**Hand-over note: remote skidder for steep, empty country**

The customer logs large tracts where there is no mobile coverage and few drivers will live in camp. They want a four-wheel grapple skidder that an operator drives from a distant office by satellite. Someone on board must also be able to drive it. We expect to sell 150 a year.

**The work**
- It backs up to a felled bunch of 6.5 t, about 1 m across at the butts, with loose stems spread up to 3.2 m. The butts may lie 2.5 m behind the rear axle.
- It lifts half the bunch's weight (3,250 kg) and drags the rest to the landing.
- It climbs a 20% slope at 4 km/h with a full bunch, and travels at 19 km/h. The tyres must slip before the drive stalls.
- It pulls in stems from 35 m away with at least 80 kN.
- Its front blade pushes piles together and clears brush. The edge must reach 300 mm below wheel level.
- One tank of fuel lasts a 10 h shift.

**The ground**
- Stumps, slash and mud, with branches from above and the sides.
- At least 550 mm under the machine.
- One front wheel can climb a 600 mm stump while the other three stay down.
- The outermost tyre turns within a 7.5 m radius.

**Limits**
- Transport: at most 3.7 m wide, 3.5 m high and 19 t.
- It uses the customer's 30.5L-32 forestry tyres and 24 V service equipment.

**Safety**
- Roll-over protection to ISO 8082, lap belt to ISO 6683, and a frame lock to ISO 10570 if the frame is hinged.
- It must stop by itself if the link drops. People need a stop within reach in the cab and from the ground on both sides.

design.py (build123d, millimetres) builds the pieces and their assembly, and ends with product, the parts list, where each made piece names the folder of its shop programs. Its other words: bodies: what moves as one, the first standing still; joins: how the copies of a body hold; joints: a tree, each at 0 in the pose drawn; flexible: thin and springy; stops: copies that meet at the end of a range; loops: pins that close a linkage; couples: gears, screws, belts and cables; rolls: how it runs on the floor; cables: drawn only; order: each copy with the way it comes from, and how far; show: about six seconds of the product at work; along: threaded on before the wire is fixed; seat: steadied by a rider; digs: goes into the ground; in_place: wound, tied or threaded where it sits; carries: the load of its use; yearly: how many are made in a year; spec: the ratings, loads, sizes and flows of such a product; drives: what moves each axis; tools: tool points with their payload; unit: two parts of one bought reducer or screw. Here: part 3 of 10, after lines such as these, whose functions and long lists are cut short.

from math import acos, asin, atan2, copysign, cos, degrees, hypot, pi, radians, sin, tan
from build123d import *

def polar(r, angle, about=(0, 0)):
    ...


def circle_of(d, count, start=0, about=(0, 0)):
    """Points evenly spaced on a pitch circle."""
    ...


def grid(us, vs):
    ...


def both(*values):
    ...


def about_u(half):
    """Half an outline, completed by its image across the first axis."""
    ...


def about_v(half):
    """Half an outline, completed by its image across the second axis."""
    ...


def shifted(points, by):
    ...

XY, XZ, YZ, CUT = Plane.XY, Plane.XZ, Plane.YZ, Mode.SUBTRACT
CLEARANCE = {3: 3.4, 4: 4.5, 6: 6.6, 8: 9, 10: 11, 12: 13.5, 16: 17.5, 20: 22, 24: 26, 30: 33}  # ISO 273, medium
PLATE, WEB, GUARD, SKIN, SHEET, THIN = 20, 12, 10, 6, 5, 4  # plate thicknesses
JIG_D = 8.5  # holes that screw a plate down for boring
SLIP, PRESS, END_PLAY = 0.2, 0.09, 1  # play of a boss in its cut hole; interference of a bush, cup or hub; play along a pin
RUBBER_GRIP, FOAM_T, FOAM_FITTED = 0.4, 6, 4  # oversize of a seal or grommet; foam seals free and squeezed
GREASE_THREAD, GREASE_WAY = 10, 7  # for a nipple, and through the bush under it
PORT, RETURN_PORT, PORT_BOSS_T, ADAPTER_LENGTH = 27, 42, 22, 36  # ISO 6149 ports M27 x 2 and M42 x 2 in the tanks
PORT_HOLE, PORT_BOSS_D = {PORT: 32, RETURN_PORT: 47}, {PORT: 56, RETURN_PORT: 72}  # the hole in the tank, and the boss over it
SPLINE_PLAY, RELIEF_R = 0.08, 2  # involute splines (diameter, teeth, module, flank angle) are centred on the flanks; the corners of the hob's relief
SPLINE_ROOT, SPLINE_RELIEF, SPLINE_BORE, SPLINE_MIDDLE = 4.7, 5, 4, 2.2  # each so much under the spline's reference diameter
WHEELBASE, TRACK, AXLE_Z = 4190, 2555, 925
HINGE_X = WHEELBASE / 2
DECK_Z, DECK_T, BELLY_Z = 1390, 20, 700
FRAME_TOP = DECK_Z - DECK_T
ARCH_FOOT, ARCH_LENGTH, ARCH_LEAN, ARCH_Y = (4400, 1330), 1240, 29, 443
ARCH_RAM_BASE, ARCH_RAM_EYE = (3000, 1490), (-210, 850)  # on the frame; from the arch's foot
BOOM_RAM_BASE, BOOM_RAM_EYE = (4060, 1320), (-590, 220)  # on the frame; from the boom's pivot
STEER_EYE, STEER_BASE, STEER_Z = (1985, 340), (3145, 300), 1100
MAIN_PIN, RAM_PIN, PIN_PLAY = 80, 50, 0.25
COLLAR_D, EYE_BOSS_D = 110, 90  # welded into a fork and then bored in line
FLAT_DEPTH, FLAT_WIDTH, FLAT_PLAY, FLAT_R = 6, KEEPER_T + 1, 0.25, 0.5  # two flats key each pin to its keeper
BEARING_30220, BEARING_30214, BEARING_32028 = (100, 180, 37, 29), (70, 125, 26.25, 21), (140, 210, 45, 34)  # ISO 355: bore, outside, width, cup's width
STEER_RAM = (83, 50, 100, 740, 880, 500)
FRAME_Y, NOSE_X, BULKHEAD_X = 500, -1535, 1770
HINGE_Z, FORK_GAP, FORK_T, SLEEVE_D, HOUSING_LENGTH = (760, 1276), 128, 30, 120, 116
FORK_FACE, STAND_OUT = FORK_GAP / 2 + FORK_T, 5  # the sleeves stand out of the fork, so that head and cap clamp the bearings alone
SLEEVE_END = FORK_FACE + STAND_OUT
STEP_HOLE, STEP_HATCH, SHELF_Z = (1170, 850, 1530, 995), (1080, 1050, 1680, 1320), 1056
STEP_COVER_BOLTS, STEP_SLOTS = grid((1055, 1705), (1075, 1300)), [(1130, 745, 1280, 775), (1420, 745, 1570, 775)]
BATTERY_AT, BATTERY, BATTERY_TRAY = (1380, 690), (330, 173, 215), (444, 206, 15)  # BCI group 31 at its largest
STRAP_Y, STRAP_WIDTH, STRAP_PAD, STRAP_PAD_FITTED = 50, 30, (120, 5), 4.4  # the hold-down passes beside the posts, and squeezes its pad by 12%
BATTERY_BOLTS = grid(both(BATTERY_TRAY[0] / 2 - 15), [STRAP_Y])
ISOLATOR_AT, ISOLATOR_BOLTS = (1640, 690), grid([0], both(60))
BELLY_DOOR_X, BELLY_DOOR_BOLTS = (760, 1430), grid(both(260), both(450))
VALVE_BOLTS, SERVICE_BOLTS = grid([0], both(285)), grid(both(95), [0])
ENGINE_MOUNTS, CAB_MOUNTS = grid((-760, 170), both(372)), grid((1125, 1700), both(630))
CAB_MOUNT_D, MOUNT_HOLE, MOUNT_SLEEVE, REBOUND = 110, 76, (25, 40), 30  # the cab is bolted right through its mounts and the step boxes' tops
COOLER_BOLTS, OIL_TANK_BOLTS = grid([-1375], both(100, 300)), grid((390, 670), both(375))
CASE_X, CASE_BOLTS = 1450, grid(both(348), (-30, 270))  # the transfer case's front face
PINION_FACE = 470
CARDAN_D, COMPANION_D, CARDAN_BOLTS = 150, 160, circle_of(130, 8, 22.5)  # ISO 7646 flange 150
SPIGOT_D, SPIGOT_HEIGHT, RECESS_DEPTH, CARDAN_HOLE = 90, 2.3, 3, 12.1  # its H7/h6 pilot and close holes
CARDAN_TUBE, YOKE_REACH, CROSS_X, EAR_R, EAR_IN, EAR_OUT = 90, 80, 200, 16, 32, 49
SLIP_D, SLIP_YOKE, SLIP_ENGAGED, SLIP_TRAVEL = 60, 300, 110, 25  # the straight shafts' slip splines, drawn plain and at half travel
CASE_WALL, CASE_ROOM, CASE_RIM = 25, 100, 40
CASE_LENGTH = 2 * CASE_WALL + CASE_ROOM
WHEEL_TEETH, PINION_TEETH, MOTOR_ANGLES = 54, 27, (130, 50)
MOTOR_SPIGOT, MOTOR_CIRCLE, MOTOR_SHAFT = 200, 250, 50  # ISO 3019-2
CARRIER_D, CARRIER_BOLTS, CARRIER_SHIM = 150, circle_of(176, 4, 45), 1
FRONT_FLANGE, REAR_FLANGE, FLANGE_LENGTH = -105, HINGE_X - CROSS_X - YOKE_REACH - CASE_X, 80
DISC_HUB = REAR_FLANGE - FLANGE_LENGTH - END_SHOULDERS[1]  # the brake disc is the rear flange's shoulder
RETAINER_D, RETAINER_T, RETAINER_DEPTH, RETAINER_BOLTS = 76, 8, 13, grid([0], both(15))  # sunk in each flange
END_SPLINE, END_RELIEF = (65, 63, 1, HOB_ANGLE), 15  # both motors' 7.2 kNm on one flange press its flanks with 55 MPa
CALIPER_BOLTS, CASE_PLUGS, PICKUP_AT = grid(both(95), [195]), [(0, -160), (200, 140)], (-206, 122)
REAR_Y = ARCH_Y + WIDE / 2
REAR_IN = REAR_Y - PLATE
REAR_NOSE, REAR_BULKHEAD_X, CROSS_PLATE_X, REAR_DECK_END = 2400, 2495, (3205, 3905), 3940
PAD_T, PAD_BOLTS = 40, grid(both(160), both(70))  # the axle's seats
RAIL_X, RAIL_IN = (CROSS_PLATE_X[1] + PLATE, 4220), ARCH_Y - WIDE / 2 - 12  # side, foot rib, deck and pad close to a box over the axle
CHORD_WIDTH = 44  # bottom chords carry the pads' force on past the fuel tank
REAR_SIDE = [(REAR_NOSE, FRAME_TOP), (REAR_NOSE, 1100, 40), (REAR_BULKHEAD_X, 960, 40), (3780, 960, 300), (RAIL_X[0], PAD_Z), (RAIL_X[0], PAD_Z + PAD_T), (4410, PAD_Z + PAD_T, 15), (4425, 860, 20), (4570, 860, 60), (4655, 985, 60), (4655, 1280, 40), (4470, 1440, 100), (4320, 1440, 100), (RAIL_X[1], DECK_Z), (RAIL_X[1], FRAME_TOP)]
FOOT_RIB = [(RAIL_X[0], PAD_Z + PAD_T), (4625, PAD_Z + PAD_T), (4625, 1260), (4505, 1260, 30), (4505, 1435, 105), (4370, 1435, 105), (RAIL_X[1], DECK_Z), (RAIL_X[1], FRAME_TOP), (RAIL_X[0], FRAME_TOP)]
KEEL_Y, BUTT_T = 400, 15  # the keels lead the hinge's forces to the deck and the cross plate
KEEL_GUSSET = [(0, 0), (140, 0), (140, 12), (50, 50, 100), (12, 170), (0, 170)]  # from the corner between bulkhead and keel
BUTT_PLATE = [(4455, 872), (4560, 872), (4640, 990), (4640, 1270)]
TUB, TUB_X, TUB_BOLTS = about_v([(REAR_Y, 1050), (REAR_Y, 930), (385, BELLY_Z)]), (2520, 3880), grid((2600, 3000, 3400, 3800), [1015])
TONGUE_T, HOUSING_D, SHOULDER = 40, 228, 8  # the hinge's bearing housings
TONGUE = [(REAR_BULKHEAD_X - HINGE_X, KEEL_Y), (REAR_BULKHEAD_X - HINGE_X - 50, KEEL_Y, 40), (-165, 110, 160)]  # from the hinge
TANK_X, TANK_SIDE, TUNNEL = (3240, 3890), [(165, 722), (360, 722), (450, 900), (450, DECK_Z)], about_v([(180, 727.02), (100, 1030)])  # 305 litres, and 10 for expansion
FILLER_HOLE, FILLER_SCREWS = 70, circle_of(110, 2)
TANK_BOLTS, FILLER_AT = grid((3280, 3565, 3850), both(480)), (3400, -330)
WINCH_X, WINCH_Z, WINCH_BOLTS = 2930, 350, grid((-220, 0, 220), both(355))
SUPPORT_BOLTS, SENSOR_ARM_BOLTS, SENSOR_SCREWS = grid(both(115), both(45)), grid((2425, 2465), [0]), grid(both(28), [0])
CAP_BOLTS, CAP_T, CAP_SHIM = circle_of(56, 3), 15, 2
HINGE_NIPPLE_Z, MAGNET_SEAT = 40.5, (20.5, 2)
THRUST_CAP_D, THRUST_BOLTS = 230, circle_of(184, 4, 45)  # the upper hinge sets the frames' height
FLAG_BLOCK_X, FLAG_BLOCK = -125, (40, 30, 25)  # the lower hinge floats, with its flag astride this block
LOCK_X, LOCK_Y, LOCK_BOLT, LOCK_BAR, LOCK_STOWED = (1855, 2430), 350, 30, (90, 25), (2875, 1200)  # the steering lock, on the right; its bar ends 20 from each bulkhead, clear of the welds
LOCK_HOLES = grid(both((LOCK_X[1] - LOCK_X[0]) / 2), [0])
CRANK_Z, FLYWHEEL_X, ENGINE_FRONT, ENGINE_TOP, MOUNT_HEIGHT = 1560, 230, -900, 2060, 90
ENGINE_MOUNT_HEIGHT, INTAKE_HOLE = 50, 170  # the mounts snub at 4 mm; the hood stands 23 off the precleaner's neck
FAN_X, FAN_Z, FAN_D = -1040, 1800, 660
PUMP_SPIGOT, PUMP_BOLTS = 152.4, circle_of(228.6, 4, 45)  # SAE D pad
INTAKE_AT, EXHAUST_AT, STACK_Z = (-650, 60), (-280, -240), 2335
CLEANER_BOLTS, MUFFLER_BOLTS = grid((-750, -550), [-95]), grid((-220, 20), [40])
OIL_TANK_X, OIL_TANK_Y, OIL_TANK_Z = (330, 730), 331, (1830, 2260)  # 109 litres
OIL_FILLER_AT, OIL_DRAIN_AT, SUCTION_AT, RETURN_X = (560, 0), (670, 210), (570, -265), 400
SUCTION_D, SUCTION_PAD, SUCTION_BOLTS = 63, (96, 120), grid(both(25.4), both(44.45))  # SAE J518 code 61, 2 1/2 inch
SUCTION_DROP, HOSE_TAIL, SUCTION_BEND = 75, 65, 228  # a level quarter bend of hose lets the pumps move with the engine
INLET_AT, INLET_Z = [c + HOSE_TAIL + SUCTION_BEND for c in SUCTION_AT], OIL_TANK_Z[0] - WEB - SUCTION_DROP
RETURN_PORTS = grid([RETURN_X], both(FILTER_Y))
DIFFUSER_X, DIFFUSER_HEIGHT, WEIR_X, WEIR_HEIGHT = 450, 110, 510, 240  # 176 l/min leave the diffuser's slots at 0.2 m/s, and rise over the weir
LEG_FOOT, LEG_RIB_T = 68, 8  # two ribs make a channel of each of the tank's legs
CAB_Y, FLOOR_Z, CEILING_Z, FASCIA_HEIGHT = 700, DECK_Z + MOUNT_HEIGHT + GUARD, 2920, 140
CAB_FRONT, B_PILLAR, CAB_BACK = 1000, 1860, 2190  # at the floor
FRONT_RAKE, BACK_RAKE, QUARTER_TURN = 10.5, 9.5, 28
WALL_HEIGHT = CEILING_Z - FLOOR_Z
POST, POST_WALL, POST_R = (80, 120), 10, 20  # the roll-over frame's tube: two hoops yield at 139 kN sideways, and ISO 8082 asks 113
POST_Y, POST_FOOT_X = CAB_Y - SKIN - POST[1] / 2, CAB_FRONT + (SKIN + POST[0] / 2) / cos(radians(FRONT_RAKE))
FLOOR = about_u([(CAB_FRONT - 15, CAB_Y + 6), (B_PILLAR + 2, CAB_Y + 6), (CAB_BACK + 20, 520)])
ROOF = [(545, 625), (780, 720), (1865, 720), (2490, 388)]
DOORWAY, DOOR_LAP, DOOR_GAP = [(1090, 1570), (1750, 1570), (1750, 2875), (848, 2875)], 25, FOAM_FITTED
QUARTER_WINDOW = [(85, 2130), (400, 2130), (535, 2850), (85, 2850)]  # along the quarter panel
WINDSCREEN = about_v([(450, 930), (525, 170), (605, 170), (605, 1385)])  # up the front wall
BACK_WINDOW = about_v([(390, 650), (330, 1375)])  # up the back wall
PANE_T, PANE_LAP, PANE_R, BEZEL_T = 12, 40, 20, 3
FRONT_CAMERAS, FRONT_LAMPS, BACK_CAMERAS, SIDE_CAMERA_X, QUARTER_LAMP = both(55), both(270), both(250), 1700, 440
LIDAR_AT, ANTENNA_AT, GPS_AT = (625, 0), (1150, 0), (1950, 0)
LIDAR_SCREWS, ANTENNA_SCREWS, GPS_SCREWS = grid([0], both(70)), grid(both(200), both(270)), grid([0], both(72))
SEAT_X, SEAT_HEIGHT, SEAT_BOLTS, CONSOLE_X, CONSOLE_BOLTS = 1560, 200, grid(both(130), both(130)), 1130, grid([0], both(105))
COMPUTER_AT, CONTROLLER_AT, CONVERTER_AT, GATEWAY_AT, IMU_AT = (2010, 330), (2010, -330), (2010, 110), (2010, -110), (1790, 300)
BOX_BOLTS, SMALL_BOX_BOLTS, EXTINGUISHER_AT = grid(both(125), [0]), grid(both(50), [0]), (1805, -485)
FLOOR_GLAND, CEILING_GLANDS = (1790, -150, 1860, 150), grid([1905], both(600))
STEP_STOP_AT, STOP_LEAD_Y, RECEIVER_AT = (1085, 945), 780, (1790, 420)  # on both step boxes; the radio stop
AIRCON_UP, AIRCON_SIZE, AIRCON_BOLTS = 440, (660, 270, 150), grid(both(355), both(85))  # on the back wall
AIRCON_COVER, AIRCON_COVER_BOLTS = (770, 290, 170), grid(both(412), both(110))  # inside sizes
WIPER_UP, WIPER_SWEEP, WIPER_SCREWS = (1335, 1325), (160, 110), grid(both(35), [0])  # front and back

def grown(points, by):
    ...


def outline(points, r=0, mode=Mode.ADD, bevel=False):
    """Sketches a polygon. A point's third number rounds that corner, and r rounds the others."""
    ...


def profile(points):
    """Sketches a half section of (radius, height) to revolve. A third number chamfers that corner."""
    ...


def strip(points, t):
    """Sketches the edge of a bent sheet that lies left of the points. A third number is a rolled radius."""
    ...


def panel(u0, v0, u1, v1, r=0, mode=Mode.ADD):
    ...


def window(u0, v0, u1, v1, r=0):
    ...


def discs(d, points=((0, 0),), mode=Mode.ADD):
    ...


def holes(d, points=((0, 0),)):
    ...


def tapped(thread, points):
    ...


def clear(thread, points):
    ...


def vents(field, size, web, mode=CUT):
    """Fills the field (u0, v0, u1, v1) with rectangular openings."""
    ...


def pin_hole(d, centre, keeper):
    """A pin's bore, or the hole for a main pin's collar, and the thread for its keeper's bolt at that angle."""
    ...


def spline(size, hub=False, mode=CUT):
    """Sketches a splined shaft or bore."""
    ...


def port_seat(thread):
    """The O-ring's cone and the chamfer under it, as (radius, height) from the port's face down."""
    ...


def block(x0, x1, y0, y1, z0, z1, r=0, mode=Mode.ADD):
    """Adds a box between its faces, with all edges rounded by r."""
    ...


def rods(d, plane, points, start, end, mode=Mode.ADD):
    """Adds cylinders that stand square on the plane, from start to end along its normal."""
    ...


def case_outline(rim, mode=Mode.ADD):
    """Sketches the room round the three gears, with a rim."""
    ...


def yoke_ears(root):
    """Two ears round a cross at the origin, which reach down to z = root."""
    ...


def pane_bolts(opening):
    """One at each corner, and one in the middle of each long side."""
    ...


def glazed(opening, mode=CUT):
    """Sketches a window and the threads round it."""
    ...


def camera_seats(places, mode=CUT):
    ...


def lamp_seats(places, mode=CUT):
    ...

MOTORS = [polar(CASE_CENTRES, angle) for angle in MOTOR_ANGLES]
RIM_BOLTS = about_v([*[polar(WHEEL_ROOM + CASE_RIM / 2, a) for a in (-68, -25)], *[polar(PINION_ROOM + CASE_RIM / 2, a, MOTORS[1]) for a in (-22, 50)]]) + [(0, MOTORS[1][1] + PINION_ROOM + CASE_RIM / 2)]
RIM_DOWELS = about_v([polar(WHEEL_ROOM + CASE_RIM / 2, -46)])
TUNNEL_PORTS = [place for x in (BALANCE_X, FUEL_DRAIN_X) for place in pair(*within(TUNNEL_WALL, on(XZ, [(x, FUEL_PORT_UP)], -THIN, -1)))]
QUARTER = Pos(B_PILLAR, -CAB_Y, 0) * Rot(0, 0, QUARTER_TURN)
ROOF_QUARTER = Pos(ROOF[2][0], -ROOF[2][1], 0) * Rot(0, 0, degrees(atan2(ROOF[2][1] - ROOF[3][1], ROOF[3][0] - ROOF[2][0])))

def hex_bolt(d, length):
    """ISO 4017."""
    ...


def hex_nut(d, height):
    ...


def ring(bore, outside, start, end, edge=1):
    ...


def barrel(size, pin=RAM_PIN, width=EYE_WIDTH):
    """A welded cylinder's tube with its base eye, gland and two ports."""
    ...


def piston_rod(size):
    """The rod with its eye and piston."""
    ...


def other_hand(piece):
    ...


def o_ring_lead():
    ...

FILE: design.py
def make_case_front_plate():
    with BuildPart() as part:
        with BuildSketch(XY):
            outline(about_v([(130, -220, 60), (380, -70, 30), (380, 345, 30)]))
            holes(CARRIER_D)
            holes(MOTOR_SPIGOT, MOTORS)
            holes(14, RIM_DOWELS)
            clear(20, CASE_BOLTS)
            tapped(10, CARRIER_BOLTS)
            tapped(16, RIM_BOLTS)
            tapped(20, [p for at, angle in zip(MOTORS, MOTOR_ANGLES) for p in circle_of(MOTOR_CIRCLE, 4, angle + 45, at)])
        extrude(amount=CASE_WALL)
        with Locations(Rot(180, 0, 0)):
            add(o_ring_lead(), mode=CUT)
    return part.part


def make_case_dowel():
    with BuildPart() as part:
        with BuildSketch(XZ):
            profile([(0, 0), (7.01, 0, 1), (7.01, CASE_LENGTH, 1), (0, CASE_LENGTH)])
        revolve(axis=Axis.Z)
    return part.part


def make_case_ring():
    with BuildPart() as part:
        with BuildSketch(XY):
            case_outline(CASE_RIM)
            case_outline(0, CUT)
            clear(16, RIM_BOLTS)
            holes(14.5, RIM_DOWELS)
        extrude(amount=CASE_ROOM)
    return part.part


def make_case_cover():
    with BuildPart() as part:
        with BuildSketch(XY):
            case_outline(CASE_RIM)
            holes(CARRIER_D)
            holes(14, RIM_DOWELS)
            clear(16, RIM_BOLTS)
            tapped(10, CARRIER_BOLTS)
            tapped(16, [*CALIPER_BOLTS, PICKUP_AT])
            tapped(20, CASE_PLUGS)
        extrude(amount=CASE_WALL)
        with Locations((0, 0, CASE_WALL)):
            add(o_ring_lead(), mode=CUT)
    return part.part


def make_oil_plug():
    with BuildPart() as part:
        with BuildSketch(XY):
            RegularPolygon(15, 6)
        extrude(amount=9)
        rods(20, XY, [(0, 0)], 0, -20)
    return part.part


def make_breather_plug():
    with BuildPart() as part:
        with BuildSketch(XY):
            RegularPolygon(15, 6)
        extrude(amount=9)
        rods(22, XY, [(0, 0)], 9, 24)
        rods(20, XY, [(0, 0)], 0, -20)
    return part.part


def make_speed_pickup():
    with BuildPart() as part:
        with BuildSketch(XY):
            RegularPolygon(13, 6)
        extrude(amount=25)
        rods(16, XY, [(0, 0)], 0, -39)
    return part.part


def turned_brake_disc():
    bore = (END_SPLINE[0] - SPLINE_BORE) / 2 - 0.2
    with BuildPart() as part:
        with BuildSketch(XZ):
            profile([(bore, 0, RELIEF_R), (50, 0, 1), (50, 25), (148, 25, 1), (148, 41, 1), (50, 41), (50, DISC_HUB, 1), (bore, DISC_HUB, 1)])
        revolve(axis=Axis.Z)
    return part.part


def make_parking_brake_disc():
    with BuildPart() as part:
        add(turned_brake_disc())
        with BuildSketch(XY):
            spline(END_SPLINE, True, Mode.ADD)
        extrude(amount=DISC_HUB, mode=CUT)
    return part.part


def make_parking_brake_caliper():
    with BuildPart() as part:
        block(-120, 120, 170, 220, 0, 20)
        block(-60, 60, 105, 215, 18, 110, 8)
        block(-70, 70, 100, 155, 49.5, 66.5, mode=CUT)
        rods(CLEARANCE[16], XY, CALIPER_BOLTS, 0, 20, CUT)
    return part.part


def turned_companion_flange():
    bore, pocket, pilot = (END_SPLINE[0] - SPLINE_BORE) / 2 - 0.2, RETAINER_D / 2 + 1, SPIGOT_D / 2 - 0.01
    with BuildPart() as part:
        with BuildSketch(XZ):
            profile([(bore, RETAINER_DEPTH, 1), (pocket, RETAINER_DEPTH), (pocket, -SPIGOT_HEIGHT, 0.5), (pilot, -SPIGOT_HEIGHT, 0.5), (pilot, 0), (COMPANION_D / 2, 0, 1), (COMPANION_D / 2, 20, 1), (52, 20), (52, FLANGE_LENGTH, 1), (bore, FLANGE_LENGTH, RELIEF_R)])
        revolve(axis=Axis.Z)
    return part.part


def make_companion_flange():
    with BuildPart() as part:
        add(turned_companion_flange())
        with BuildSketch(XY):
            spline(END_SPLINE, True, Mode.ADD)
            discs(12, CARDAN_BOLTS)
        extrude(amount=FLANGE_LENGTH, mode=CUT)
    return part.part


def make_flange_retainer():
    """Draws a companion flange against its shoulder."""
    with BuildPart() as part:
        with BuildSketch(XY):
            discs(RETAINER_D)
            clear(10, RETAINER_BOLTS)
        extrude(amount=RETAINER_T)
    return part.part


def cardan_flange():
    """A yoke's flange, with the recess for the pilot."""
    with BuildPart() as part:
        with BuildSketch(XZ):
            profile(shifted([(0, RECESS_DEPTH), (SPIGOT_D / 2, RECESS_DEPTH), (SPIGOT_D / 2, 0, 0.8), (CARDAN_D / 2, 0), (CARDAN_D / 2, 12), (0, 12)], (0, -YOKE_REACH)))
        revolve(axis=Axis.Z)
        rods(CARDAN_HOLE, XY, CARDAN_BOLTS, -YOKE_REACH, 0, CUT)
    return part.part


def cardan_joint():
    """A flange with its yokes and cross, running straight."""
    with BuildPart() as part:
        add(cardan_flange())
        block(-EAR_R, EAR_R, -EAR_OUT, EAR_OUT, 10 - YOKE_REACH, 25, 8)
        block(-EAR_OUT, EAR_OUT, -EAR_R, EAR_R, -25, 70, 8)
    return part.part


def straight_cardan(length):
    """Joint, tube and splined stub of a shaft that is so long with its slip yoke."""
    joint, mouth = cardan_joint(), length - SLIP_YOKE
    with BuildPart() as part:
        with Locations((0, 0, YOKE_REACH)):
            add(joint)
        rods(CARDAN_TUBE, XY, [(0, 0)], YOKE_REACH + 55, mouth - SLIP_TRAVEL)
        rods(SLIP_D - 0.1, XY, [(0, 0)], mouth - SLIP_TRAVEL, mouth + SLIP_ENGAGED)
    return part.part


def slip_yoke():
    """Slides on the stub: it takes up the frame's tolerance and the axle's float, and draws back off its pilot."""
    joint = cardan_joint()
    with BuildPart() as part:
        with Locations((0, 0, YOKE_REACH)):
            add(joint)
        rods(CARDAN_TUBE - 5, XY, [(0, 0)], YOKE_REACH + 55, SLIP_YOKE)
        rods(CARDAN_TUBE + 5, XY, [(0, 0)], SLIP_YOKE - 20, SLIP_YOKE)
        rods(SLIP_D, XY, [(0, 0)], SLIP_YOKE - SLIP_ENGAGED - SLIP_TRAVEL, SLIP_YOKE, CUT)
    return part.part


def make_front_slip_yoke():
    return slip_yoke()


def make_rear_slip_yoke():
    return slip_yoke()


def make_front_cardan_shaft():
    return straight_cardan(CASE_X + FRONT_FLANGE - PINION_FACE)


def make_valve_bank():
    with BuildPart() as part:
        block(-60, 60, -305, 305, 0, 15)
        block(-70, 70, -255, 255, 10, 110)
        for y in range(-210, 211, 60):
            block(-85, 85, y - 27, y + 27, 12, 140, 4)
        rods(40, YZ, grid(range(-210, 211, 60), [60]), -150, -85)
        rods(CLEARANCE[10], XY, VALVE_BOLTS, 0, 15, CUT)
    return part.part


def make_oil_filter():
    with BuildPart() as part:
        block(-112, 112, -30, 30, 0, 15)
        block(-68, 68, -68, 68, 5, 75, 6)
        with BuildSketch(XZ):
            outline([(0, 70), (64, 70), (64, 280, 20), (0, 280)])
        revolve(axis=Axis.Z)
        rods(CLEARANCE[10], XY, SERVICE_BOLTS, 0, 15, CUT)
    return part.part


def make_brake_accumulator():
    """On its block stand the coils of the brake valve and of both differential locks, and the pressure sensor."""
    with BuildPart() as part:
        block(-112, 112, -30, 30, 0, 15)
        block(-50, 50, -115, 115, 5, 60, 4)
        rods(36, XY, grid(both(25), both(90)), 55, 115)
        with BuildSketch(XZ):
            outline([(0, 55), (72, 55, 45), (72, 215, 60), (0, 215)])
        revolve(axis=Axis.Z)
        rods(CLEARANCE[10], XY, SERVICE_BOLTS, 0, 15, CUT)
    return part.part


# ---- Rear frame


def make_rear_bulkhead():
    with BuildPart() as part:
        with BuildSketch(YZ):
            outline(about_v([(385, BELLY_Z), (REAR_IN, 930), (REAR_IN, FRAME_TOP)]))
            holes(COMPANION_D + 10, [(0, AXLE_Z)])
            tapped(12, shifted(SUPPORT_BOLTS, (0, AXLE_Z)))
            window(150, STEER_Z - 70, KEEL_Y - 4, STEER_Z + 70, 40)
            window(4 - KEEL_Y, STEER_Z - 70, -150, STEER_Z + 70, 40)
        extrude(amount=PLATE)
    return part.part


def make_rear_frame_side():
    with BuildPart() as part:
        with BuildSketch(XZ):
            outline(REAR_SIDE)
            pin_hole(MAIN_PIN, ARCH_FOOT, 270)
            tapped(16, TUB_BOLTS)
            tapped(LOCK_BOLT, shifted(LOCK_HOLES, LOCK_STOWED))
        extrude(amount=PLATE / 2, both=True)
    return part.part


def make_cross_plate():
    with BuildPart() as part:
        with BuildSketch(YZ):
            outline(about_v([(100, 1080, 40), (180, 1010, 20), (REAR_IN, 1010), (REAR_IN, FRAME_TOP)]))
        extrude(amount=PLATE)
    return part.part


def make_keel():
    front = REAR_BULKHEAD_X + PLATE
    with BuildPart() as part:
        with BuildSketch(XZ):
            outline([(front, FRAME_TOP), (front, 770), (front + 100, 770, 40), (CROSS_PLATE_X[0], 1010), (CROSS_PLATE_X[0], FRAME_TOP)])
        extrude(amount=PLATE / 2, both=True)
    return part.part


def make_keel_gusset():
    """Carries the lower tongue's thrust on through the bulkhead into a keel."""
    with BuildPart() as part:
        with BuildSketch(XY):
            outline(KEEL_GUSSET)
        extrude(amount=TONGUE_T / 2, both=True)
    return part.part


def make_steering_base_lug():
    with BuildPart() as part:
        with BuildSketch(XY):
            outline(about_u([(CROSS_PLATE_X[0] - STEER_BASE[0], KEEL_Y - STEER_BASE[1]), (-60, KEEL_Y - STEER_BASE[1], 30)]))
            pin_hole(RAM_PIN, (0, 0), 90)
        extrude(amount=PLATE / 2, both=True)
    return part.part


def make_foot_rib():
    with BuildPart() as part:
        with BuildSketch(XZ):
            outline(FOOT_RIB)
            holes(COLLAR_D + SLIP, [ARCH_FOOT])
        extrude(amount=PLATE / 2, both=True)
    return part.part


def make_boom_cylinder_lug():
    """A beam from the cross plate to the butt plate."""
    root, end = CROSS_PLATE_X[1] + PLATE - BOOM_RAM_BASE[0], BUTT_PLATE[-1][0] - BUTT_T - BOOM_RAM_BASE[0]
    with BuildPart() as part:
        with BuildSketch(XZ):
            outline([(root, 0), (root, -195), (end, -195), (end, -60), (55, -60, 40), (55, 55, 55), (-40, 55, 55), (-70, 0, 20)])
            pin_hole(RAM_PIN, (0, 0), 250)
        extrude(amount=PLATE / 2, both=True)
    return part.part


def make_butt_plate():
    with BuildPart() as part:
        with BuildSketch(XZ):
            strip(BUTT_PLATE, BUTT_T)
        extrude(amount=REAR_IN, both=True)
    return part.part


def make_axle_pad():
    """The axle's seat, and the floor of the box over it."""
    front, inner = RAIL_X[0] - WHEELBASE, RAIL_IN - REAR_Y + PLATE / 2
    with BuildPart() as part:
        with BuildSketch(XY):
            outline([(front, inner), (200, inner, 20), (200, 110, 20), (-200, 110, 20), (front, PLATE / 2)])
            tapped(24, PAD_BOLTS)
        extrude(amount=PAD_T / 2, both=True)
    return part.part


def make_bottom_chord():
    with BuildPart() as part:
        with BuildSketch(XY):
            panel(CROSS_PLATE_X[0] + PLATE, -CHORD_WIDTH / 2, CROSS_PLATE_X[1], CHORD_WIDTH / 2)
        extrude(amount=PAD_T)
    return part.part


def make_rear_deck():
    with BuildPart() as part:
        with BuildSketch(XY):
            outline(about_u([(REAR_NOSE, REAR_Y + 10), (RAIL_X[1], REAR_Y + 10), (RAIL_X[1], RAIL_IN), (REAR_DECK_END, RAIL_IN, 60)]), 8)
            window(TANK_X[0] - 8, -458, TANK_X[1] + 8, 458, 20)
            window(2580, -255, 2780, 255, 30)
            tapped(12, TANK_BOLTS + SENSOR_ARM_BOLTS)
            tapped(20, shifted(WINCH_BOLTS, (WINCH_X, 0)))
        extrude(amount=DECK_T)
    return part.part


def make_arch_cylinder_lug():
    root = DECK_Z - ARCH_RAM_BASE[1]
    with BuildPart() as part:
        with BuildSketch(XZ):
            outline([(-260, root), (75, root), (55, 55, 55), (-45, 55, 55), (-260, root + 20)])
            pin_hole(RAM_PIN, (0, 0), 205)
        extrude(amount=PLATE / 2, both=True)
    return part.part


def make_hinge_tongue():
    with BuildPart() as part:
        with BuildSketch(XY):
            outline(about_u(TONGUE))
            holes(HOUSING_D + SLIP)
        extrude(amount=TONGUE_T / 2, both=True)
    return part.part


def make_hinge_housing():
    """Its seats are bored in line after it is welded in. Grease enters between a seal and a cup, and purges through both bearings."""
    end, seat = HOUSING_LENGTH / 2, (BEARING_30220[1] - PRESS) / 2
    with BuildPart() as part:
        with BuildSketch(XZ):
            profile(about_u([(83, SHOULDER), (seat, SHOULDER), (seat, end, 1), (HOUSING_D / 2, end, 1)]))
        revolve(axis=Axis.Z)
        rods(JIG_D, XY, circle_of(HOUSING_D - 23, 4, 45), -end, end, CUT)
        rods(GREASE_THREAD, XZ, [(0, HINGE_NIPPLE_Z)], 0, HOUSING_D, CUT)
    return part.part


def make_lock_lug():
    with BuildPart() as part:
        with BuildSketch(XY):
            outline(about_u([(REAR_BULKHEAD_X - LOCK_X[1], 45), (-45, 45, 40)]))
            tapped(LOCK_BOLT, [(0, 0)])
        extrude(amount=FORK_T)
    return part.part


def make_lock_bar():
    """ISO 10570. For service and transport it is bolted on the lower fork and the lock lug; it is drawn stowed."""
    with BuildPart() as part:
        with BuildSketch(XY):
            SlotCenterToCenter(LOCK_X[1] - LOCK_X[0], LOCK_BAR[0])
            clear(LOCK_BOLT, LOCK_HOLES)
        extrude(amount=LOCK_BAR[1])
    return part.part


def make_lock_bolt():
    return hex_bolt(LOCK_BOLT, 55)


def make_rear_cardan_shaft():
    stub = 230
    with BuildPart() as part:
        with Locations((0, 0, stub)):
            add(straight_cardan(WHEELBASE - PINION_FACE - HINGE_X - CROSS_X - YOKE_REACH - stub))
        rods(60, XY, [(0, 0)], 0, stub + RECESS_DEPTH)
        rods(COMPANION_D, XY, [(0, 0)], 0, 20)
        rods(SPIGOT_D - 0.02, XY, [(0, 0)], -SPIGOT_HEIGHT, 0)
        rods(12, XY, CARDAN_BOLTS, 0, 20, CUT)
    return part.part


def make_support_bearing():
    with BuildPart() as part:
        with BuildSketch(XY):
            RectangleRounded(280, 176, 30)
            clear(12, SUPPORT_BOLTS)
        extrude(amount=15)
        rods(140, XY, [(0, 0)], 0, 60)
        rods(60.1, XY, [(0, 0)], 0, 60, CUT)
    return part.part


def make_steering_barrel():
    return barrel(STEER_RAM)


def make_steering_rod():
    return piston_rod(STEER_RAM)


def make_hinge_sleeve():
    return ring(BEARING_30220[0], SLEEVE_D - 0.1, SHOULDER + BEARING_30220[2], SLEEVE_END)


def make_hinge_pin():
    """A pocket in its head centres the angle magnet."""
    pocket, depth = MAGNET_SEAT
    r, end = BEARING_30220[0] / 2 - 0.02, SLEEVE_END
    with BuildPart() as part:
        with BuildSketch(XZ):
            profile([(0, CAP_SHIM - end), (r, CAP_SHIM - end, 2), (r, end), (74, end), (74, end + 10 + depth, 1), (pocket / 2, end + 10 + depth), (pocket / 2, end + 10), (0, end + 10)])
        revolve(axis=Axis.Z)
        rods(16, XY, CAP_BOLTS, -end, 45 - end, CUT)
    return part.part


def make_hinge_shim():
    """Sets the bearings' preload."""
    with BuildPart() as part:
        with BuildSketch(XY):
            discs(98)
            clear(16, CAP_BOLTS)
        extrude(amount=CAP_SHIM)
    return part.part


def make_hinge_cap():
    """Draws the lower sleeves and cones against the pin's head. Its flag keeps them from turning, and leaves them free to find their height in the fork."""
    length, width, _ = FLAG_BLOCK
    with BuildPart() as part:
        with BuildSketch(XY):
            outline(about_u([(FLAG_BLOCK_X - 27, 56, 25), (75, 80, 70)]))
            window(FLAG_BLOCK_X - length, -width / 2 - FLAT_PLAY, FLAG_BLOCK_X + length / 2 + 10, width / 2 + FLAT_PLAY, 3)
            clear(16, CAP_BOLTS)
        extrude(amount=CAP_T)
    return part.part


def make_thrust_cap():
    """Draws the upper sleeves and cones against the pin's head, and is bolted to the fork: it carries the hinge's thrust both ways, and pin and magnet can't turn."""
    with BuildPart() as part:
        with BuildSketch(XY):
            discs(THRUST_CAP_D)
            clear(16, CAP_BOLTS + THRUST_BOLTS)
        extrude(amount=PLATE)
    return part.part


def make_height_shim():
    """Lies between the thrust cap and the fork, and centres both housings in their forks."""
    with BuildPart() as part:
        with BuildSketch(XY):
            discs(THRUST_CAP_D)
            holes(SLEEVE_D + 2)
            clear(16, THRUST_BOLTS)
        extrude(amount=STAND_OUT)
    return part.part


def make_flange_yoke():
    with BuildPart() as part:
        add(cardan_flange())
        yoke_ears(10 - YOKE_REACH)
    return part.part

def make_cardan_cross():
    arm = EAR_IN - 0.1
    with BuildPart() as part:
        block(-arm, arm, -17, 17, -17, 17)
        block(-17, 17, -arm, arm, -17, 17)
        for plane in (XZ, YZ):
            rods(29.9, plane, [(0, 0)], 1 - EAR_OUT, EAR_OUT - 1)
    return part.part


def make_slip_sleeve():
    with BuildPart() as part:
        yoke_ears(-60)
        block(-EAR_R, EAR_R, -EAR_OUT, EAR_OUT, -72, -55)
        rods(CARDAN_TUBE - 10, XY, [(0, 0)], -280, -56)
        block(-23, 23, -23, 23, -280, -80, mode=CUT)
    return part.part


def make_slip_spline():
    with BuildPart() as part:
        yoke_ears(-60)
        block(-EAR_R, EAR_R, -EAR_OUT, EAR_OUT, -72, -55)
        block(-22.95, 22.95, -22.95, 22.95, -280, -60)
    return part.part


def make_angle_magnet():
    with BuildPart() as part:
        rods(20, XY, [(0, 0)], 0, 3)
    return part.part


def make_angle_sensor_arm():
    with BuildPart() as part:
        with BuildSketch(XY):
            panel(HINGE_X - 45, -25, 2490, 25, 10)
            holes(25, [(HINGE_X, 0)])
            tapped(6, shifted(SENSOR_SCREWS, (HINGE_X, 0)))
            clear(12, SENSOR_ARM_BOLTS)
        extrude(amount=SKIN)
    return part.part


def make_steering_angle_sensor():
    with BuildPart() as part:
        with BuildSketch(XY):
            SlotOverall(76, 24)
            clear(6, SENSOR_SCREWS)
        extrude(amount=6)
        rods(36, XY, [(0, 0)], 0, 16)
    return part.part


def make_fuel_tank_lid():
    """The tank hangs from it."""
    with BuildPart() as part:
        with BuildSketch(XY):
            panel(TANK_X[0] - 40, -502, TANK_X[1] + 40, 502, 20)
            clear(12, TANK_BOLTS)
            holes(FILLER_HOLE, [FILLER_AT])
        extrude(amount=SKIN)
    return part.part


def make_filler_boss():
    """The tank's wall closes its threads from below."""
    with BuildPart() as part:
        with BuildSketch(XY):
            discs(144)
            holes(FILLER_HOLE)
            tapped(6, FILLER_SCREWS)
        extrude(amount=WEB)
    return part.part


def make_fuel_tank_side():
    with BuildPart() as part:
        with BuildSketch(YZ):
            strip(TANK_SIDE, THIN)
        extrude(amount=(TANK_X[1] - TANK_X[0] - 2 * THIN) / 2, both=True)
    return part.part


def make_fuel_tank_tunnel():
    """A hose under the cardan shaft joins the tank's two halves, and each has a drain."""
    with BuildPart() as part:
        with BuildSketch(YZ):
            strip(TUNNEL, THIN)
        extrude(amount=(TANK_X[1] - TANK_X[0] - 2 * THIN) / 2, both=True)
        with Locations(*TUNNEL_PORTS):
            Cylinder(PORT_HOLE[PORT] / 2, 4 * THIN, mode=CUT)
    return part.part


def threaded_boss(thread):
    r = PORT_BOSS_D[thread] / 2
    with BuildPart() as part:
        with BuildSketch(XZ):
            profile([(thread / 2, 0), (r, 0), (r, PORT_BOSS_T, 1), *shifted(port_seat(thread), (0, PORT_BOSS_T))])
        revolve(axis=Axis.Z)
    return part.part


def make_port_boss():
    return threaded_boss(PORT)


def make_return_boss():
    return threaded_boss(RETURN_PORT)


def make_port_plug():
    # The fittings' own O-rings, which lie in the ports' cones, are not drawn
    with BuildPart() as part:
        with BuildSketch(XY):
            RegularPolygon(16, 6, major_radius=False, rotation=30)
        extrude(amount=10)
        rods(PORT, XY, [(0, 0)], -16, 0)
    return part.part


def make_hose_adapter():
    with BuildPart() as part:
        add(make_port_plug())
        rods(25, XY, [(0, 0)], 0, ADAPTER_LENGTH)
        rods(19, XY, [(0, 0)], -16, ADAPTER_LENGTH, CUT)
    return part.part


def make_return_adapter():
    with BuildPart() as part:
        with BuildSketch(XY):
            RegularPolygon(25, 6, major_radius=False, rotation=30)
        extrude(amount=14)
        rods(RETURN_PORT, XY, [(0, 0)], -16, ADAPTER_LENGTH)
        rods(30, XY, [(0, 0)], -16, ADAPTER_LENGTH, CUT)
    return part.part


def make_fuel_tank_end():
    with BuildPart() as part:
        with BuildSketch(YZ):
            outline(about_v([(TUNNEL[1][0] - 8, TUNNEL[1][1] - 8), *TANK_SIDE]))
        extrude(amount=THIN)
    return part.part


def filler():
    with BuildPart() as part:
        with BuildSketch(XZ):
            profile([(0, -90), (30, -90), (34, 0), (66, 0), (66, 6), (34, 6), (34, 40), (40, 40), (40, 70, 5), (0, 70)])
        revolve(axis=Axis.Z)
        rods(CLEARANCE[6], XY, FILLER_SCREWS, 0, 6, CUT)
    return part.part


def make_fuel_filler():
    with BuildPart() as part:
        add(filler())
        rods(12, XY, [(0, 20)], -660, -80)
    return part.part


def make_rear_belly_pan():
    with BuildPart() as part:
        with BuildSketch(YZ):
            strip(TUB, GUARD)
        extrude(amount=TUB_X[1] - TUB_X[0])
        rods(CLEARANCE[16], XZ, shifted(TUB_BOLTS, (-TUB_X[0], 0)), -REAR_Y - GUARD, REAR_Y + GUARD, CUT)
    return part.part


# ---- Engine bay


def make_rubber_mount():
    top = ENGINE_MOUNT_HEIGHT
    with BuildPart() as part:
        with BuildSketch(XZ):
            outline([(0, 0), (45, 0), (45, 8), (41, top / 2, 40), (45, top - 8), (45, top), (0, top)])
        revolve(axis=Axis.Z)
        rods(16, XY, [(0, 0)], 0, -20)
        rods(16, XY, [(0, 0)], top, top - 26, CUT)
    return part.part


def make_engine():
    """Block, sump, head, SAE 3 flywheel housing, feet, turbocharger, starter, alternator and refrigerant compressor."""
    rear, foot = FLYWHEEL_X - 100, DECK_Z + MOUNT_HEIGHT
    with BuildPart() as part:
        block(ENGINE_FRONT, rear, -190, 190, CRANK_Z - 150, CRANK_Z + 330, 20)
        block(ENGINE_FRONT + 60, rear - 40, -150, 150, CRANK_Z - 330, CRANK_Z - 100, 30)
        block(ENGINE_FRONT + 30, rear - 20, -140, 140, CRANK_Z + 300, ENGINE_TOP, 20)
        rods(450, YZ, [(0, CRANK_Z)], rear - 10, FLYWHEEL_X)
        rods(260, YZ, [(0, CRANK_Z)], ENGINE_FRONT - 50, ENGINE_FRONT + 30)
        rods(130, YZ, [(0, FAN_Z)], FAN_X + 46, ENGINE_FRONT + 30)
        for x, y in ENGINE_MOUNTS:
            block(x - 45, x + 45, 0, y + copysign(42, y), foot, foot + 20)
        rods(76, XY, ENGINE_MOUNTS, DECK_Z + ENGINE_MOUNT_HEIGHT, foot)
        rods(CLEARANCE[16], XY, ENGINE_MOUNTS, DECK_Z, foot + 20, CUT)
        rods(80, YZ, [(-175, CRANK_Z + 360)], ENGINE_FRONT + 120, rear - 100)
        rods(190, YZ, [(-265, CRANK_Z + 330)], -420, -200)
        rods(120, YZ, [(230, CRANK_Z + 60)], -160, rear - 20)
        rods(160, YZ, [(250, CRANK_Z + 260)], ENGINE_FRONT - 20, ENGINE_FRONT + 100)
        rods(120, YZ, [(-245, CRANK_Z + 170)], ENGINE_FRONT - 20, ENGINE_FRONT + 180)
        block(-560, -300, 180, 235, CRANK_Z + 40, CRANK_Z + 240, 6)
        rods(PUMP_SPIGOT, YZ, [(0, CRANK_Z)], FLYWHEEL_X - 14, FLYWHEEL_X, CUT)
        rods(45, YZ, [(0, CRANK_Z)], FLYWHEEL_X - 76, FLYWHEEL_X, CUT)
        rods(40.1, YZ, [(0, FAN_Z)], FAN_X, FAN_X + 121, CUT)
        rods(20, YZ, shifted(PUMP_BOLTS, (0, CRANK_Z)), FLYWHEEL_X, FLYWHEEL_X - 35, CUT)
        rods(10, XY, CLEANER_BOLTS + MUFFLER_BOLTS, ENGINE_TOP, ENGINE_TOP - 22, CUT)
    return part.part


def make_fan():
    with BuildPart() as part:
        rods(200, XY, [(0, 0)], -45, 45)
        rods(40, XY, [(0, 0)], 45, 120)
        with Locations(*[Rot(0, 0, 45 * k) * Rot(30, 0, 0) for k in range(8)]):
            block(80, FAN_D / 2 - 5, -36, 36, -3, 3)
    return part.part


def make_pump_stack():
    """An elbow on the last pump is the inlet of all three."""
    across_at, up, back = INLET_AT[1], INLET_Z - CRANK_Z, INLET_AT[0] - FLYWHEEL_X
    with BuildPart() as part:
        with BuildSketch(XY):
            RectangleRounded(215, 215, 25)
            clear(20, PUMP_BOLTS)
        extrude(amount=25)
        rods(PUMP_SPIGOT - 0.1, XY, [(0, 0)], -12, 100)
        rods(44.9, XY, [(0, 0)], -74, 0)
        block(-135, 135, -52, 52, 70, 330, 15)
        block(-52, 52, -120, 170, 70, 330, 15)
        rods(170, XY, [(0, 0)], 60, 570)
        block(-105, 105, -50, 50, 380, 560, 12)
        block(-52, 52, -70, 70, 565, 670, 12)
        rods(72, XZ, [(across_at, back)], -40, -up - 38)
        rods(SUCTION_D, YZ, [(up, back)], across_at - HOSE_TAIL, across_at)
        rods(SUCTION_D - 6, YZ, [(up, back)], across_at - HOSE_TAIL, across_at, CUT)
    return part.part


def make_air_cleaner():
    x, y = INTAKE_AT
    with BuildPart() as part:
        block(x - 125, x + 125, -115, 115, 0, 10)
        block(x - 110, x + 110, y - 50, y + 50, 5, 50)
        rods(240, YZ, [(y, 140)], x - 210, x + 210)
        rods(110, XY, [INTAKE_AT], 200, 345)
        rods(100, XY, [INTAKE_AT], 200, 345, CUT)
        rods(CLEARANCE[10], XY, CLEANER_BOLTS, 0, 10, CUT)
    return part.part


def make_muffler():
    top = STACK_Z - ENGINE_TOP
    with BuildPart() as part:
        block(-250, 50, -120, 65, 0, 10)
        block(-230, 30, -160, -70, 5, 60)
        rods(250, YZ, [(-170, 137)], -380, 180)
        rods(140, XY, [EXHAUST_AT], 150, top)
        rods(70, XY, [EXHAUST_AT], 150, top, CUT)
        rods(CLEARANCE[10], XY, MUFFLER_BOLTS, 0, 10, CUT)
        rods(10, XY, circle_of(116, 2, 90, EXHAUST_AT), STACK_Z - ENGINE_TOP, STACK_Z - ENGINE_TOP - 20, CUT)
    return part.part


def make_cooler_pack():
    with BuildPart() as part:
        block(-1400, -1130, -380, 380, 0, 10)
        for y0, y1 in ((-380, -170), (-160, 160), (170, 380)):
            block(-1330, -1130, y0, y1, 5, 800, 10)
        block(-1140, -1090, -375, 375, 30, 790)
        rods(FAN_D + 40, YZ, [(0, FAN_Z - DECK_Z)], -1100, FAN_X + 10)
        rods(FAN_D + 25, YZ, [(0, FAN_Z - DECK_Z)], -1125, FAN_X + 10, CUT)
        rods(CLEARANCE[12], XY, COOLER_BOLTS, 0, 10, CUT)
    return part.part


def make_oil_tank_floor():
    with BuildPart() as part:
        with BuildSketch(XZ):
            strip([(OIL_TANK_X[0], OIL_TANK_Z[1] - THIN), (OIL_TANK_X[0], OIL_TANK_Z[0]), (OIL_TANK_X[1] - THIN, OIL_TANK_Z[0])], THIN)
        extrude(amount=OIL_TANK_Y, both=True)
        with BuildSketch(XY.offset(OIL_TANK_Z[0])):
            discs(PORT_HOLE[RETURN_PORT], RETURN_PORTS)
            discs(PORT_HOLE[PORT], [OIL_DRAIN_AT])
            discs(SUCTION_D, [SUCTION_AT])
        extrude(amount=THIN, mode=CUT)
    return part.part


def make_suction_pad():
    """The tank's floor closes its threads from above."""
    with BuildPart() as part:
        with BuildSketch(XY):
            RectangleRounded(*SUCTION_PAD, 15)
            holes(SUCTION_D)
            tapped(12, SUCTION_BOLTS)
        extrude(amount=WEB)
    return part.part


def make_suction_valve():
    """Drawn locked open."""
    with BuildPart() as part:
        with BuildSketch(XY):
            RectangleRounded(*SUCTION_PAD, 15)
            clear(12, SUCTION_BOLTS)
        extrude(amount=10)
        rods(72, XY, [(0, 0)], 0, SUCTION_DROP + 38)
        rods(SUCTION_D, YZ, [(0, SUCTION_DROP)], 0, HOSE_TAIL)
        block(-60, -30, -9, 9, 26, 44)
        rods(SUCTION_D - 3, XY, [(0, 0)], 0, SUCTION_DROP + 31, CUT)
        rods(SUCTION_D - 6, YZ, [(0, SUCTION_DROP)], 0, HOSE_TAIL, CUT)
    return part.part


def make_oil_tank_top():
    with BuildPart() as part:
        with BuildSketch(XZ):
            strip([(OIL_TANK_X[1], OIL_TANK_Z[0]), (OIL_TANK_X[1], OIL_TANK_Z[1]), (OIL_TANK_X[0], OIL_TANK_Z[1])], THIN)
        extrude(amount=OIL_TANK_Y, both=True)
        with BuildSketch(XY.offset(OIL_TANK_Z[1])):
            discs(FILLER_HOLE, [OIL_FILLER_AT])
        extrude(amount=-THIN, mode=CUT)
    return part.part


def make_oil_tank_leg():
    """The tank's end, which runs down past the pumps to a foot."""
    with BuildPart() as part:
        with BuildSketch(YZ):
            strip([(OIL_TANK_Y, OIL_TANK_Z[1] + 8 - DECK_Z), (OIL_TANK_Y, 0), (OIL_TANK_Y + LEG_FOOT, 0)], SHEET)
        extrude(amount=(OIL_TANK_X[1] - OIL_TANK_X[0] + 16) / 2, both=True)
        rods(CLEARANCE[12], XY, shifted(OIL_TANK_BOLTS[1::2], (-sum(OIL_TANK_X) / 2, 0)), 0, SHEET, CUT)
    return part.part


def make_oil_tank_rib():
    wall, toe = OIL_TANK_Y + SHEET, OIL_TANK_Y + LEG_FOOT - 5
    floor, top = (z - DECK_Z for z in OIL_TANK_Z)
    with BuildPart() as part:
        with BuildSketch(YZ):
            outline([(wall, SHEET + 12), (wall + 12, SHEET), (toe, SHEET), (toe, floor + 40, 200), (wall + 12, top - 20), (wall, top - 20)])
        extrude(amount=LEG_RIB_T / 2, both=True)
    return part.part


def make_oil_diffuser():
    """A hood over both return ports, from leg to leg. The notch lets it drain."""
    floor, half = OIL_TANK_Z[0] + THIN, OIL_TANK_Y
    with BuildPart() as part:
        with BuildSketch(XZ):
            strip([(OIL_TANK_X[0] + THIN, floor + DIFFUSER_HEIGHT), (DIFFUSER_X, floor + DIFFUSER_HEIGHT), (DIFFUSER_X, floor)], THIN)
        extrude(amount=half, both=True)
        with BuildSketch(YZ.offset(DIFFUSER_X)):
            vents((20 - half, floor + 30, half - 20, floor + 80), (24, 50), 16, Mode.ADD)
            panel(-20, floor, 20, floor + 12)
        extrude(amount=THIN, mode=CUT)
    return part.part


def make_oil_weir():
    """Parts the return from the suction, so that air can rise. Its cut corners let the tank drain."""
    with BuildPart() as part:
        with BuildSketch(YZ):
            outline(about_v([(OIL_TANK_Y - 15, 0), (OIL_TANK_Y, 15), (OIL_TANK_Y, WEIR_HEIGHT)]))
        extrude(amount=THIN)
    return part.part


def make_oil_filler():
    with BuildPart() as part:
        add(filler())
        rods(12, XY, [(0, 20)], -300, -80)
    return part.part


def make_battery():
    length, width, height = BATTERY
    with BuildPart() as part:
        block(*both(length / 2), *both(width / 2), 0, height, 5)
        rods(18, XY, grid(both(120), [0]), height - 5, height + 20)
    return part.part


def make_battery_tray():
    """A frame on the shelf, round the battery's foot."""
    with BuildPart() as part:
        with BuildSketch(XY):
            RectangleRounded(*BATTERY_TRAY[:2], 15)
            RectangleRounded(BATTERY[0] + 0.5, BATTERY[1] + 0.5, 3, mode=CUT)
            tapped(8, BATTERY_BOLTS)
        extrude(amount=BATTERY_TRAY[2])
    return part.part


def make_battery_strap():
    leg, foot, top = BATTERY[0] / 2 + 7, BATTERY_TRAY[2], BATTERY[2] + STRAP_PAD_FITTED
    with BuildPart() as part:
        with BuildSketch(XZ.offset(-STRAP_Y)):
            strip(about_v([(-BATTERY_TRAY[0] / 2, foot), (-leg, foot), (-leg, top)]), SKIN)
        extrude(amount=STRAP_WIDTH / 2, both=True)
        rods(CLEARANCE[8], XY, BATTERY_BOLTS, foot, foot + SKIN, CUT)
    return part.part


def make_strap_pad():
    """Drawn free."""
    with BuildPart() as part:
        with BuildSketch(XY):
            RectangleRounded(STRAP_PAD[0], STRAP_WIDTH, 3)
        extrude(amount=STRAP_PAD[1])
    return part.part


def make_battery_isolator():
    with BuildPart() as part:
        with BuildSketch(XY):
            RectangleRounded(44, 146, 8)
            clear(8, ISOLATOR_BOLTS)
        extrude(amount=8)
        block(-32, 32, -42, 42, 0, 100, 6)
        rods(16, XY, grid([0], (-26, 0, 26)), 95, 120)
    return part.part


def make_step_box_cover():
    with BuildPart() as part:
        with BuildSketch(XZ):
            panel(STEP_HATCH[0] - 48, STEP_HATCH[1] - 20, STEP_HATCH[2] + 48, STEP_HATCH[3] + 25, 20)
            clear(8, STEP_COVER_BOLTS)
        extrude(amount=THIN / 2, both=True)
    return part.part


def make_belly_door():
    with BuildPart() as part:
        with BuildSketch(XY):
            RectangleRounded(660, 2 * FRAME_Y, 20)
            clear(16, BELLY_DOOR_BOLTS)
            holes(50)
        extrude(amount=GUARD)
    return part.part


# ---- Cab


def gasket(opening):
    """Closed-cell EPDM, drawn free; the pane squeezes it by a third."""
    with BuildPart() as part:
        with BuildSketch(XZ):
            outline(grown(opening, PANE_LAP - 2), PANE_R)
            outline(grown(opening, 2), PANE_R, CUT)
            holes(11, pane_bolts(opening))
        extrude(amount=FOAM_T / 2, both=True)
    return part.part


def pane(opening, wiper=None):
    """Its wide holes let it grow with heat."""
    with BuildPart() as part:
        with BuildSketch(XZ):
            outline(grown(opening, PANE_LAP), PANE_R)
            holes(15, pane_bolts(opening))
            if wiper:
                holes(18, [(0, wiper)])
                holes(8, shifted(WIPER_SCREWS, (0, wiper)))
        extrude(amount=PANE_T / 2, both=True)
    return part.part


def bezel(opening):
    with BuildPart() as part:
        with BuildSketch(XZ):
            outline(grown(opening, PANE_LAP), PANE_R)
            outline(opening, PANE_R, CUT)
            clear(6, pane_bolts(opening))
        extrude(amount=BEZEL_T / 2, both=True)
    return part.part


def box_tube(plane, width, height, wall, length):
    with BuildPart() as part:
        with BuildSketch(plane):
            RectangleRounded(width, height, 2 * wall)
            RectangleRounded(width - 2 * wall, height - 2 * wall, wall, mode=CUT)
        extrude(amount=length / 2, both=True)
    return part.part


def finned_box(width, height):
    """A sealed electronic unit on two ears, with its sockets toward the front."""
    with BuildPart() as part:
        block(-140, 140, -20, 20, 0, 6)
        block(-105, 105, -width / 2, width / 2, 0, height, 5)
        for x in range(-84, 85, 24):
            block(x - 2, x + 2, 8 - width / 2, width / 2 - 8, height - 1, height + 12)
        block(-118, -100, 28, width / 2 - 8, 15, height - 12)
        block(-118, -100, -28, 8 - width / 2, 15, height - 12)
        rods(CLEARANCE[8], XY, BOX_BOLTS, 0, 6, CUT)
    return part.part


def make_cab_floor():
    with BuildPart() as part:
        with BuildSketch(XY):
            outline(FLOOR, 10)
            window(*FLOOR_GLAND, 20)
            clear(24, CAB_MOUNTS)
            tapped(10, shifted(SEAT_BOLTS, (SEAT_X, 0)) + shifted(CONSOLE_BOLTS, (CONSOLE_X, 0)))
            tapped(8, [p for at in (COMPUTER_AT, CONTROLLER_AT, CONVERTER_AT, GATEWAY_AT) for p in shifted(BOX_BOLTS, at)])
            tapped(6, shifted(SMALL_BOX_BOLTS, IMU_AT) + shifted(SMALL_BOX_BOLTS, RECEIVER_AT) + shifted(GPS_SCREWS, EXTINGUISHER_AT))
        extrude(amount=GUARD)
    return part.part


def make_cab_mount():
    """The bolt clamps floor and washer on its steel sleeve. In a roll-over the washer can't pass the hole: 70 kN a bolt, of 290."""
    r = CAB_MOUNT_D / 2
    with BuildPart() as part:
        with BuildSketch(XZ):
            outline([(0, 0), (r, 0), (r, 8), (r - 6, MOUNT_HEIGHT / 2, 120), (r, MOUNT_HEIGHT - 8), (r, MOUNT_HEIGHT), (0, MOUNT_HEIGHT)])
        revolve(axis=Axis.Z)
        rods(MOUNT_HOLE - SLIP, XY, [(0, 0)], -DECK_T, 0)
        rods(MOUNT_SLEEVE[1], XY, [(0, 0)], -DECK_T - REBOUND, 0)
        rods(MOUNT_SLEEVE[0], XY, [(0, 0)], -DECK_T - REBOUND, MOUNT_HEIGHT, CUT)
    return part.part


def make_rebound_cushion():
    return ring(MOUNT_SLEEVE[1], CAB_MOUNT_D, -REBOUND, 0, 4)


def make_mount_washer():
    with BuildPart() as part:
        with BuildSketch(XY):
            discs(CAB_MOUNT_D)
            clear(24, [(0, 0)])
        extrude(amount=-WEB)
    return part.part


def make_lock_nut_m24():
    with BuildPart() as part:
        add(hex_nut(24, 21.5))
        with BuildSketch(XZ):
            profile([(12, 21.5), (16.9, 21.5), (16.9, 28.7, 2.5), (12, 28.7)])
        revolve(axis=Axis.Z)
    return part.part


def make_front_post():
    with BuildPart() as part:
        add(box_tube(XY, *POST, POST_WALL, WALL_HEIGHT + 2 * POST[0]))
        Box(WALL_HEIGHT, 2 * POST[1], WALL_HEIGHT, rotation=(0, FRONT_RAKE, 0), mode=Mode.INTERSECT)
    return part.part


def make_rear_post():
    return box_tube(XY, *POST, POST_WALL, WALL_HEIGHT)


def make_roof_bow():
    return box_tube(XZ, *POST, POST_WALL, 2 * POST_Y + POST[1])


def make_left_cab_side():
    """Door frame and rear quarter in one folded plate."""
    back = lambda z: (CAB_BACK - B_PILLAR + (z - FLOOR_Z) * tan(radians(BACK_RAKE))) / cos(radians(QUARTER_TURN)) + 12
    brow = CAB_FRONT - 8 - WALL_HEIGHT * tan(radians(FRONT_RAKE))
    with BuildPart() as part:
        with BuildSketch(XY.offset(FLOOR_Z)):
            strip([(brow - 10, -CAB_Y), (B_PILLAR, -CAB_Y), polar(700, QUARTER_TURN, (B_PILLAR, -CAB_Y))], SKIN)
        extrude(amount=WALL_HEIGHT)
        with BuildSketch(XZ.offset(CAB_Y)):
            outline(DOORWAY, 30)
            outline([(0, FLOOR_Z), (CAB_FRONT - 8, FLOOR_Z), (brow, CEILING_Z), (0, CEILING_Z)])
        extrude(amount=2 * SKIN, both=True, mode=CUT)
        with BuildSketch(Plane(QUARTER * XZ.location)):
            glazed(QUARTER_WINDOW, Mode.ADD)
            outline([(back(FLOOR_Z), FLOOR_Z), (800, FLOOR_Z), (800, CEILING_Z), (back(CEILING_Z), CEILING_Z)])
        extrude(amount=2 * SKIN, both=True, mode=CUT)
    return part.part


def make_right_cab_side():
    return other_hand(make_left_cab_side())


def make_cab_front_wall():
    with BuildPart() as part:
        with BuildSketch(XZ):
            panel(SKIN - CAB_Y, 0, CAB_Y - SKIN, (WALL_HEIGHT - SKIN * sin(radians(FRONT_RAKE))) / cos(radians(FRONT_RAKE)))
            glazed(WINDSCREEN)
        extrude(amount=-SKIN)
    return part.part


def make_cab_back_wall():
    height = (WALL_HEIGHT - SKIN * sin(radians(BACK_RAKE))) / cos(radians(BACK_RAKE))
    half = lambda up: CAB_Y - SKIN / cos(radians(QUARTER_TURN)) - (CAB_BACK - B_PILLAR + up * sin(radians(BACK_RAKE))) * tan(radians(QUARTER_TURN))
    with BuildPart() as part:
        with BuildSketch(XZ):
            outline(about_v([(half(0), 0), (half(height), height)]))
            glazed(BACK_WINDOW)
            tapped(8, shifted(AIRCON_BOLTS + AIRCON_COVER_BOLTS, (0, AIRCON_UP)))
            holes(22, [(0, AIRCON_UP)])
            for u in both(170):  # the air conditioner draws through one field and blows through the other
                vents((u - 130, AIRCON_UP - 100, u + 130, AIRCON_UP + 100), (120, 14), 8)
        extrude(amount=-SKIN)
    return part.part


def make_cab_ceiling():
    with BuildPart() as part:
        with BuildSketch(XY):
            outline(grown(about_u(ROOF), 8), 12)
            holes(70, CEILING_GLANDS)
            holes(22, [LIDAR_AT])
            tapped(6, shifted(LIDAR_SCREWS, LIDAR_AT))
        extrude(amount=GUARD)
    return part.part


def make_roof_side():
    with BuildPart() as part:
        with BuildSketch(XY):
            strip([(x, -y) for x, y in ROOF], SKIN)
        extrude(amount=FASCIA_HEIGHT / 2, both=True)
        with BuildSketch(XZ.offset(ROOF[1][1])):
            camera_seats([SIDE_CAMERA_X], Mode.ADD)
        extrude(amount=2 * SKIN, both=True, mode=CUT)
        with BuildSketch(Plane(ROOF_QUARTER * XZ.location)):
            lamp_seats([QUARTER_LAMP], Mode.ADD)
        extrude(amount=2 * SKIN, both=True, mode=CUT)
    return part.part
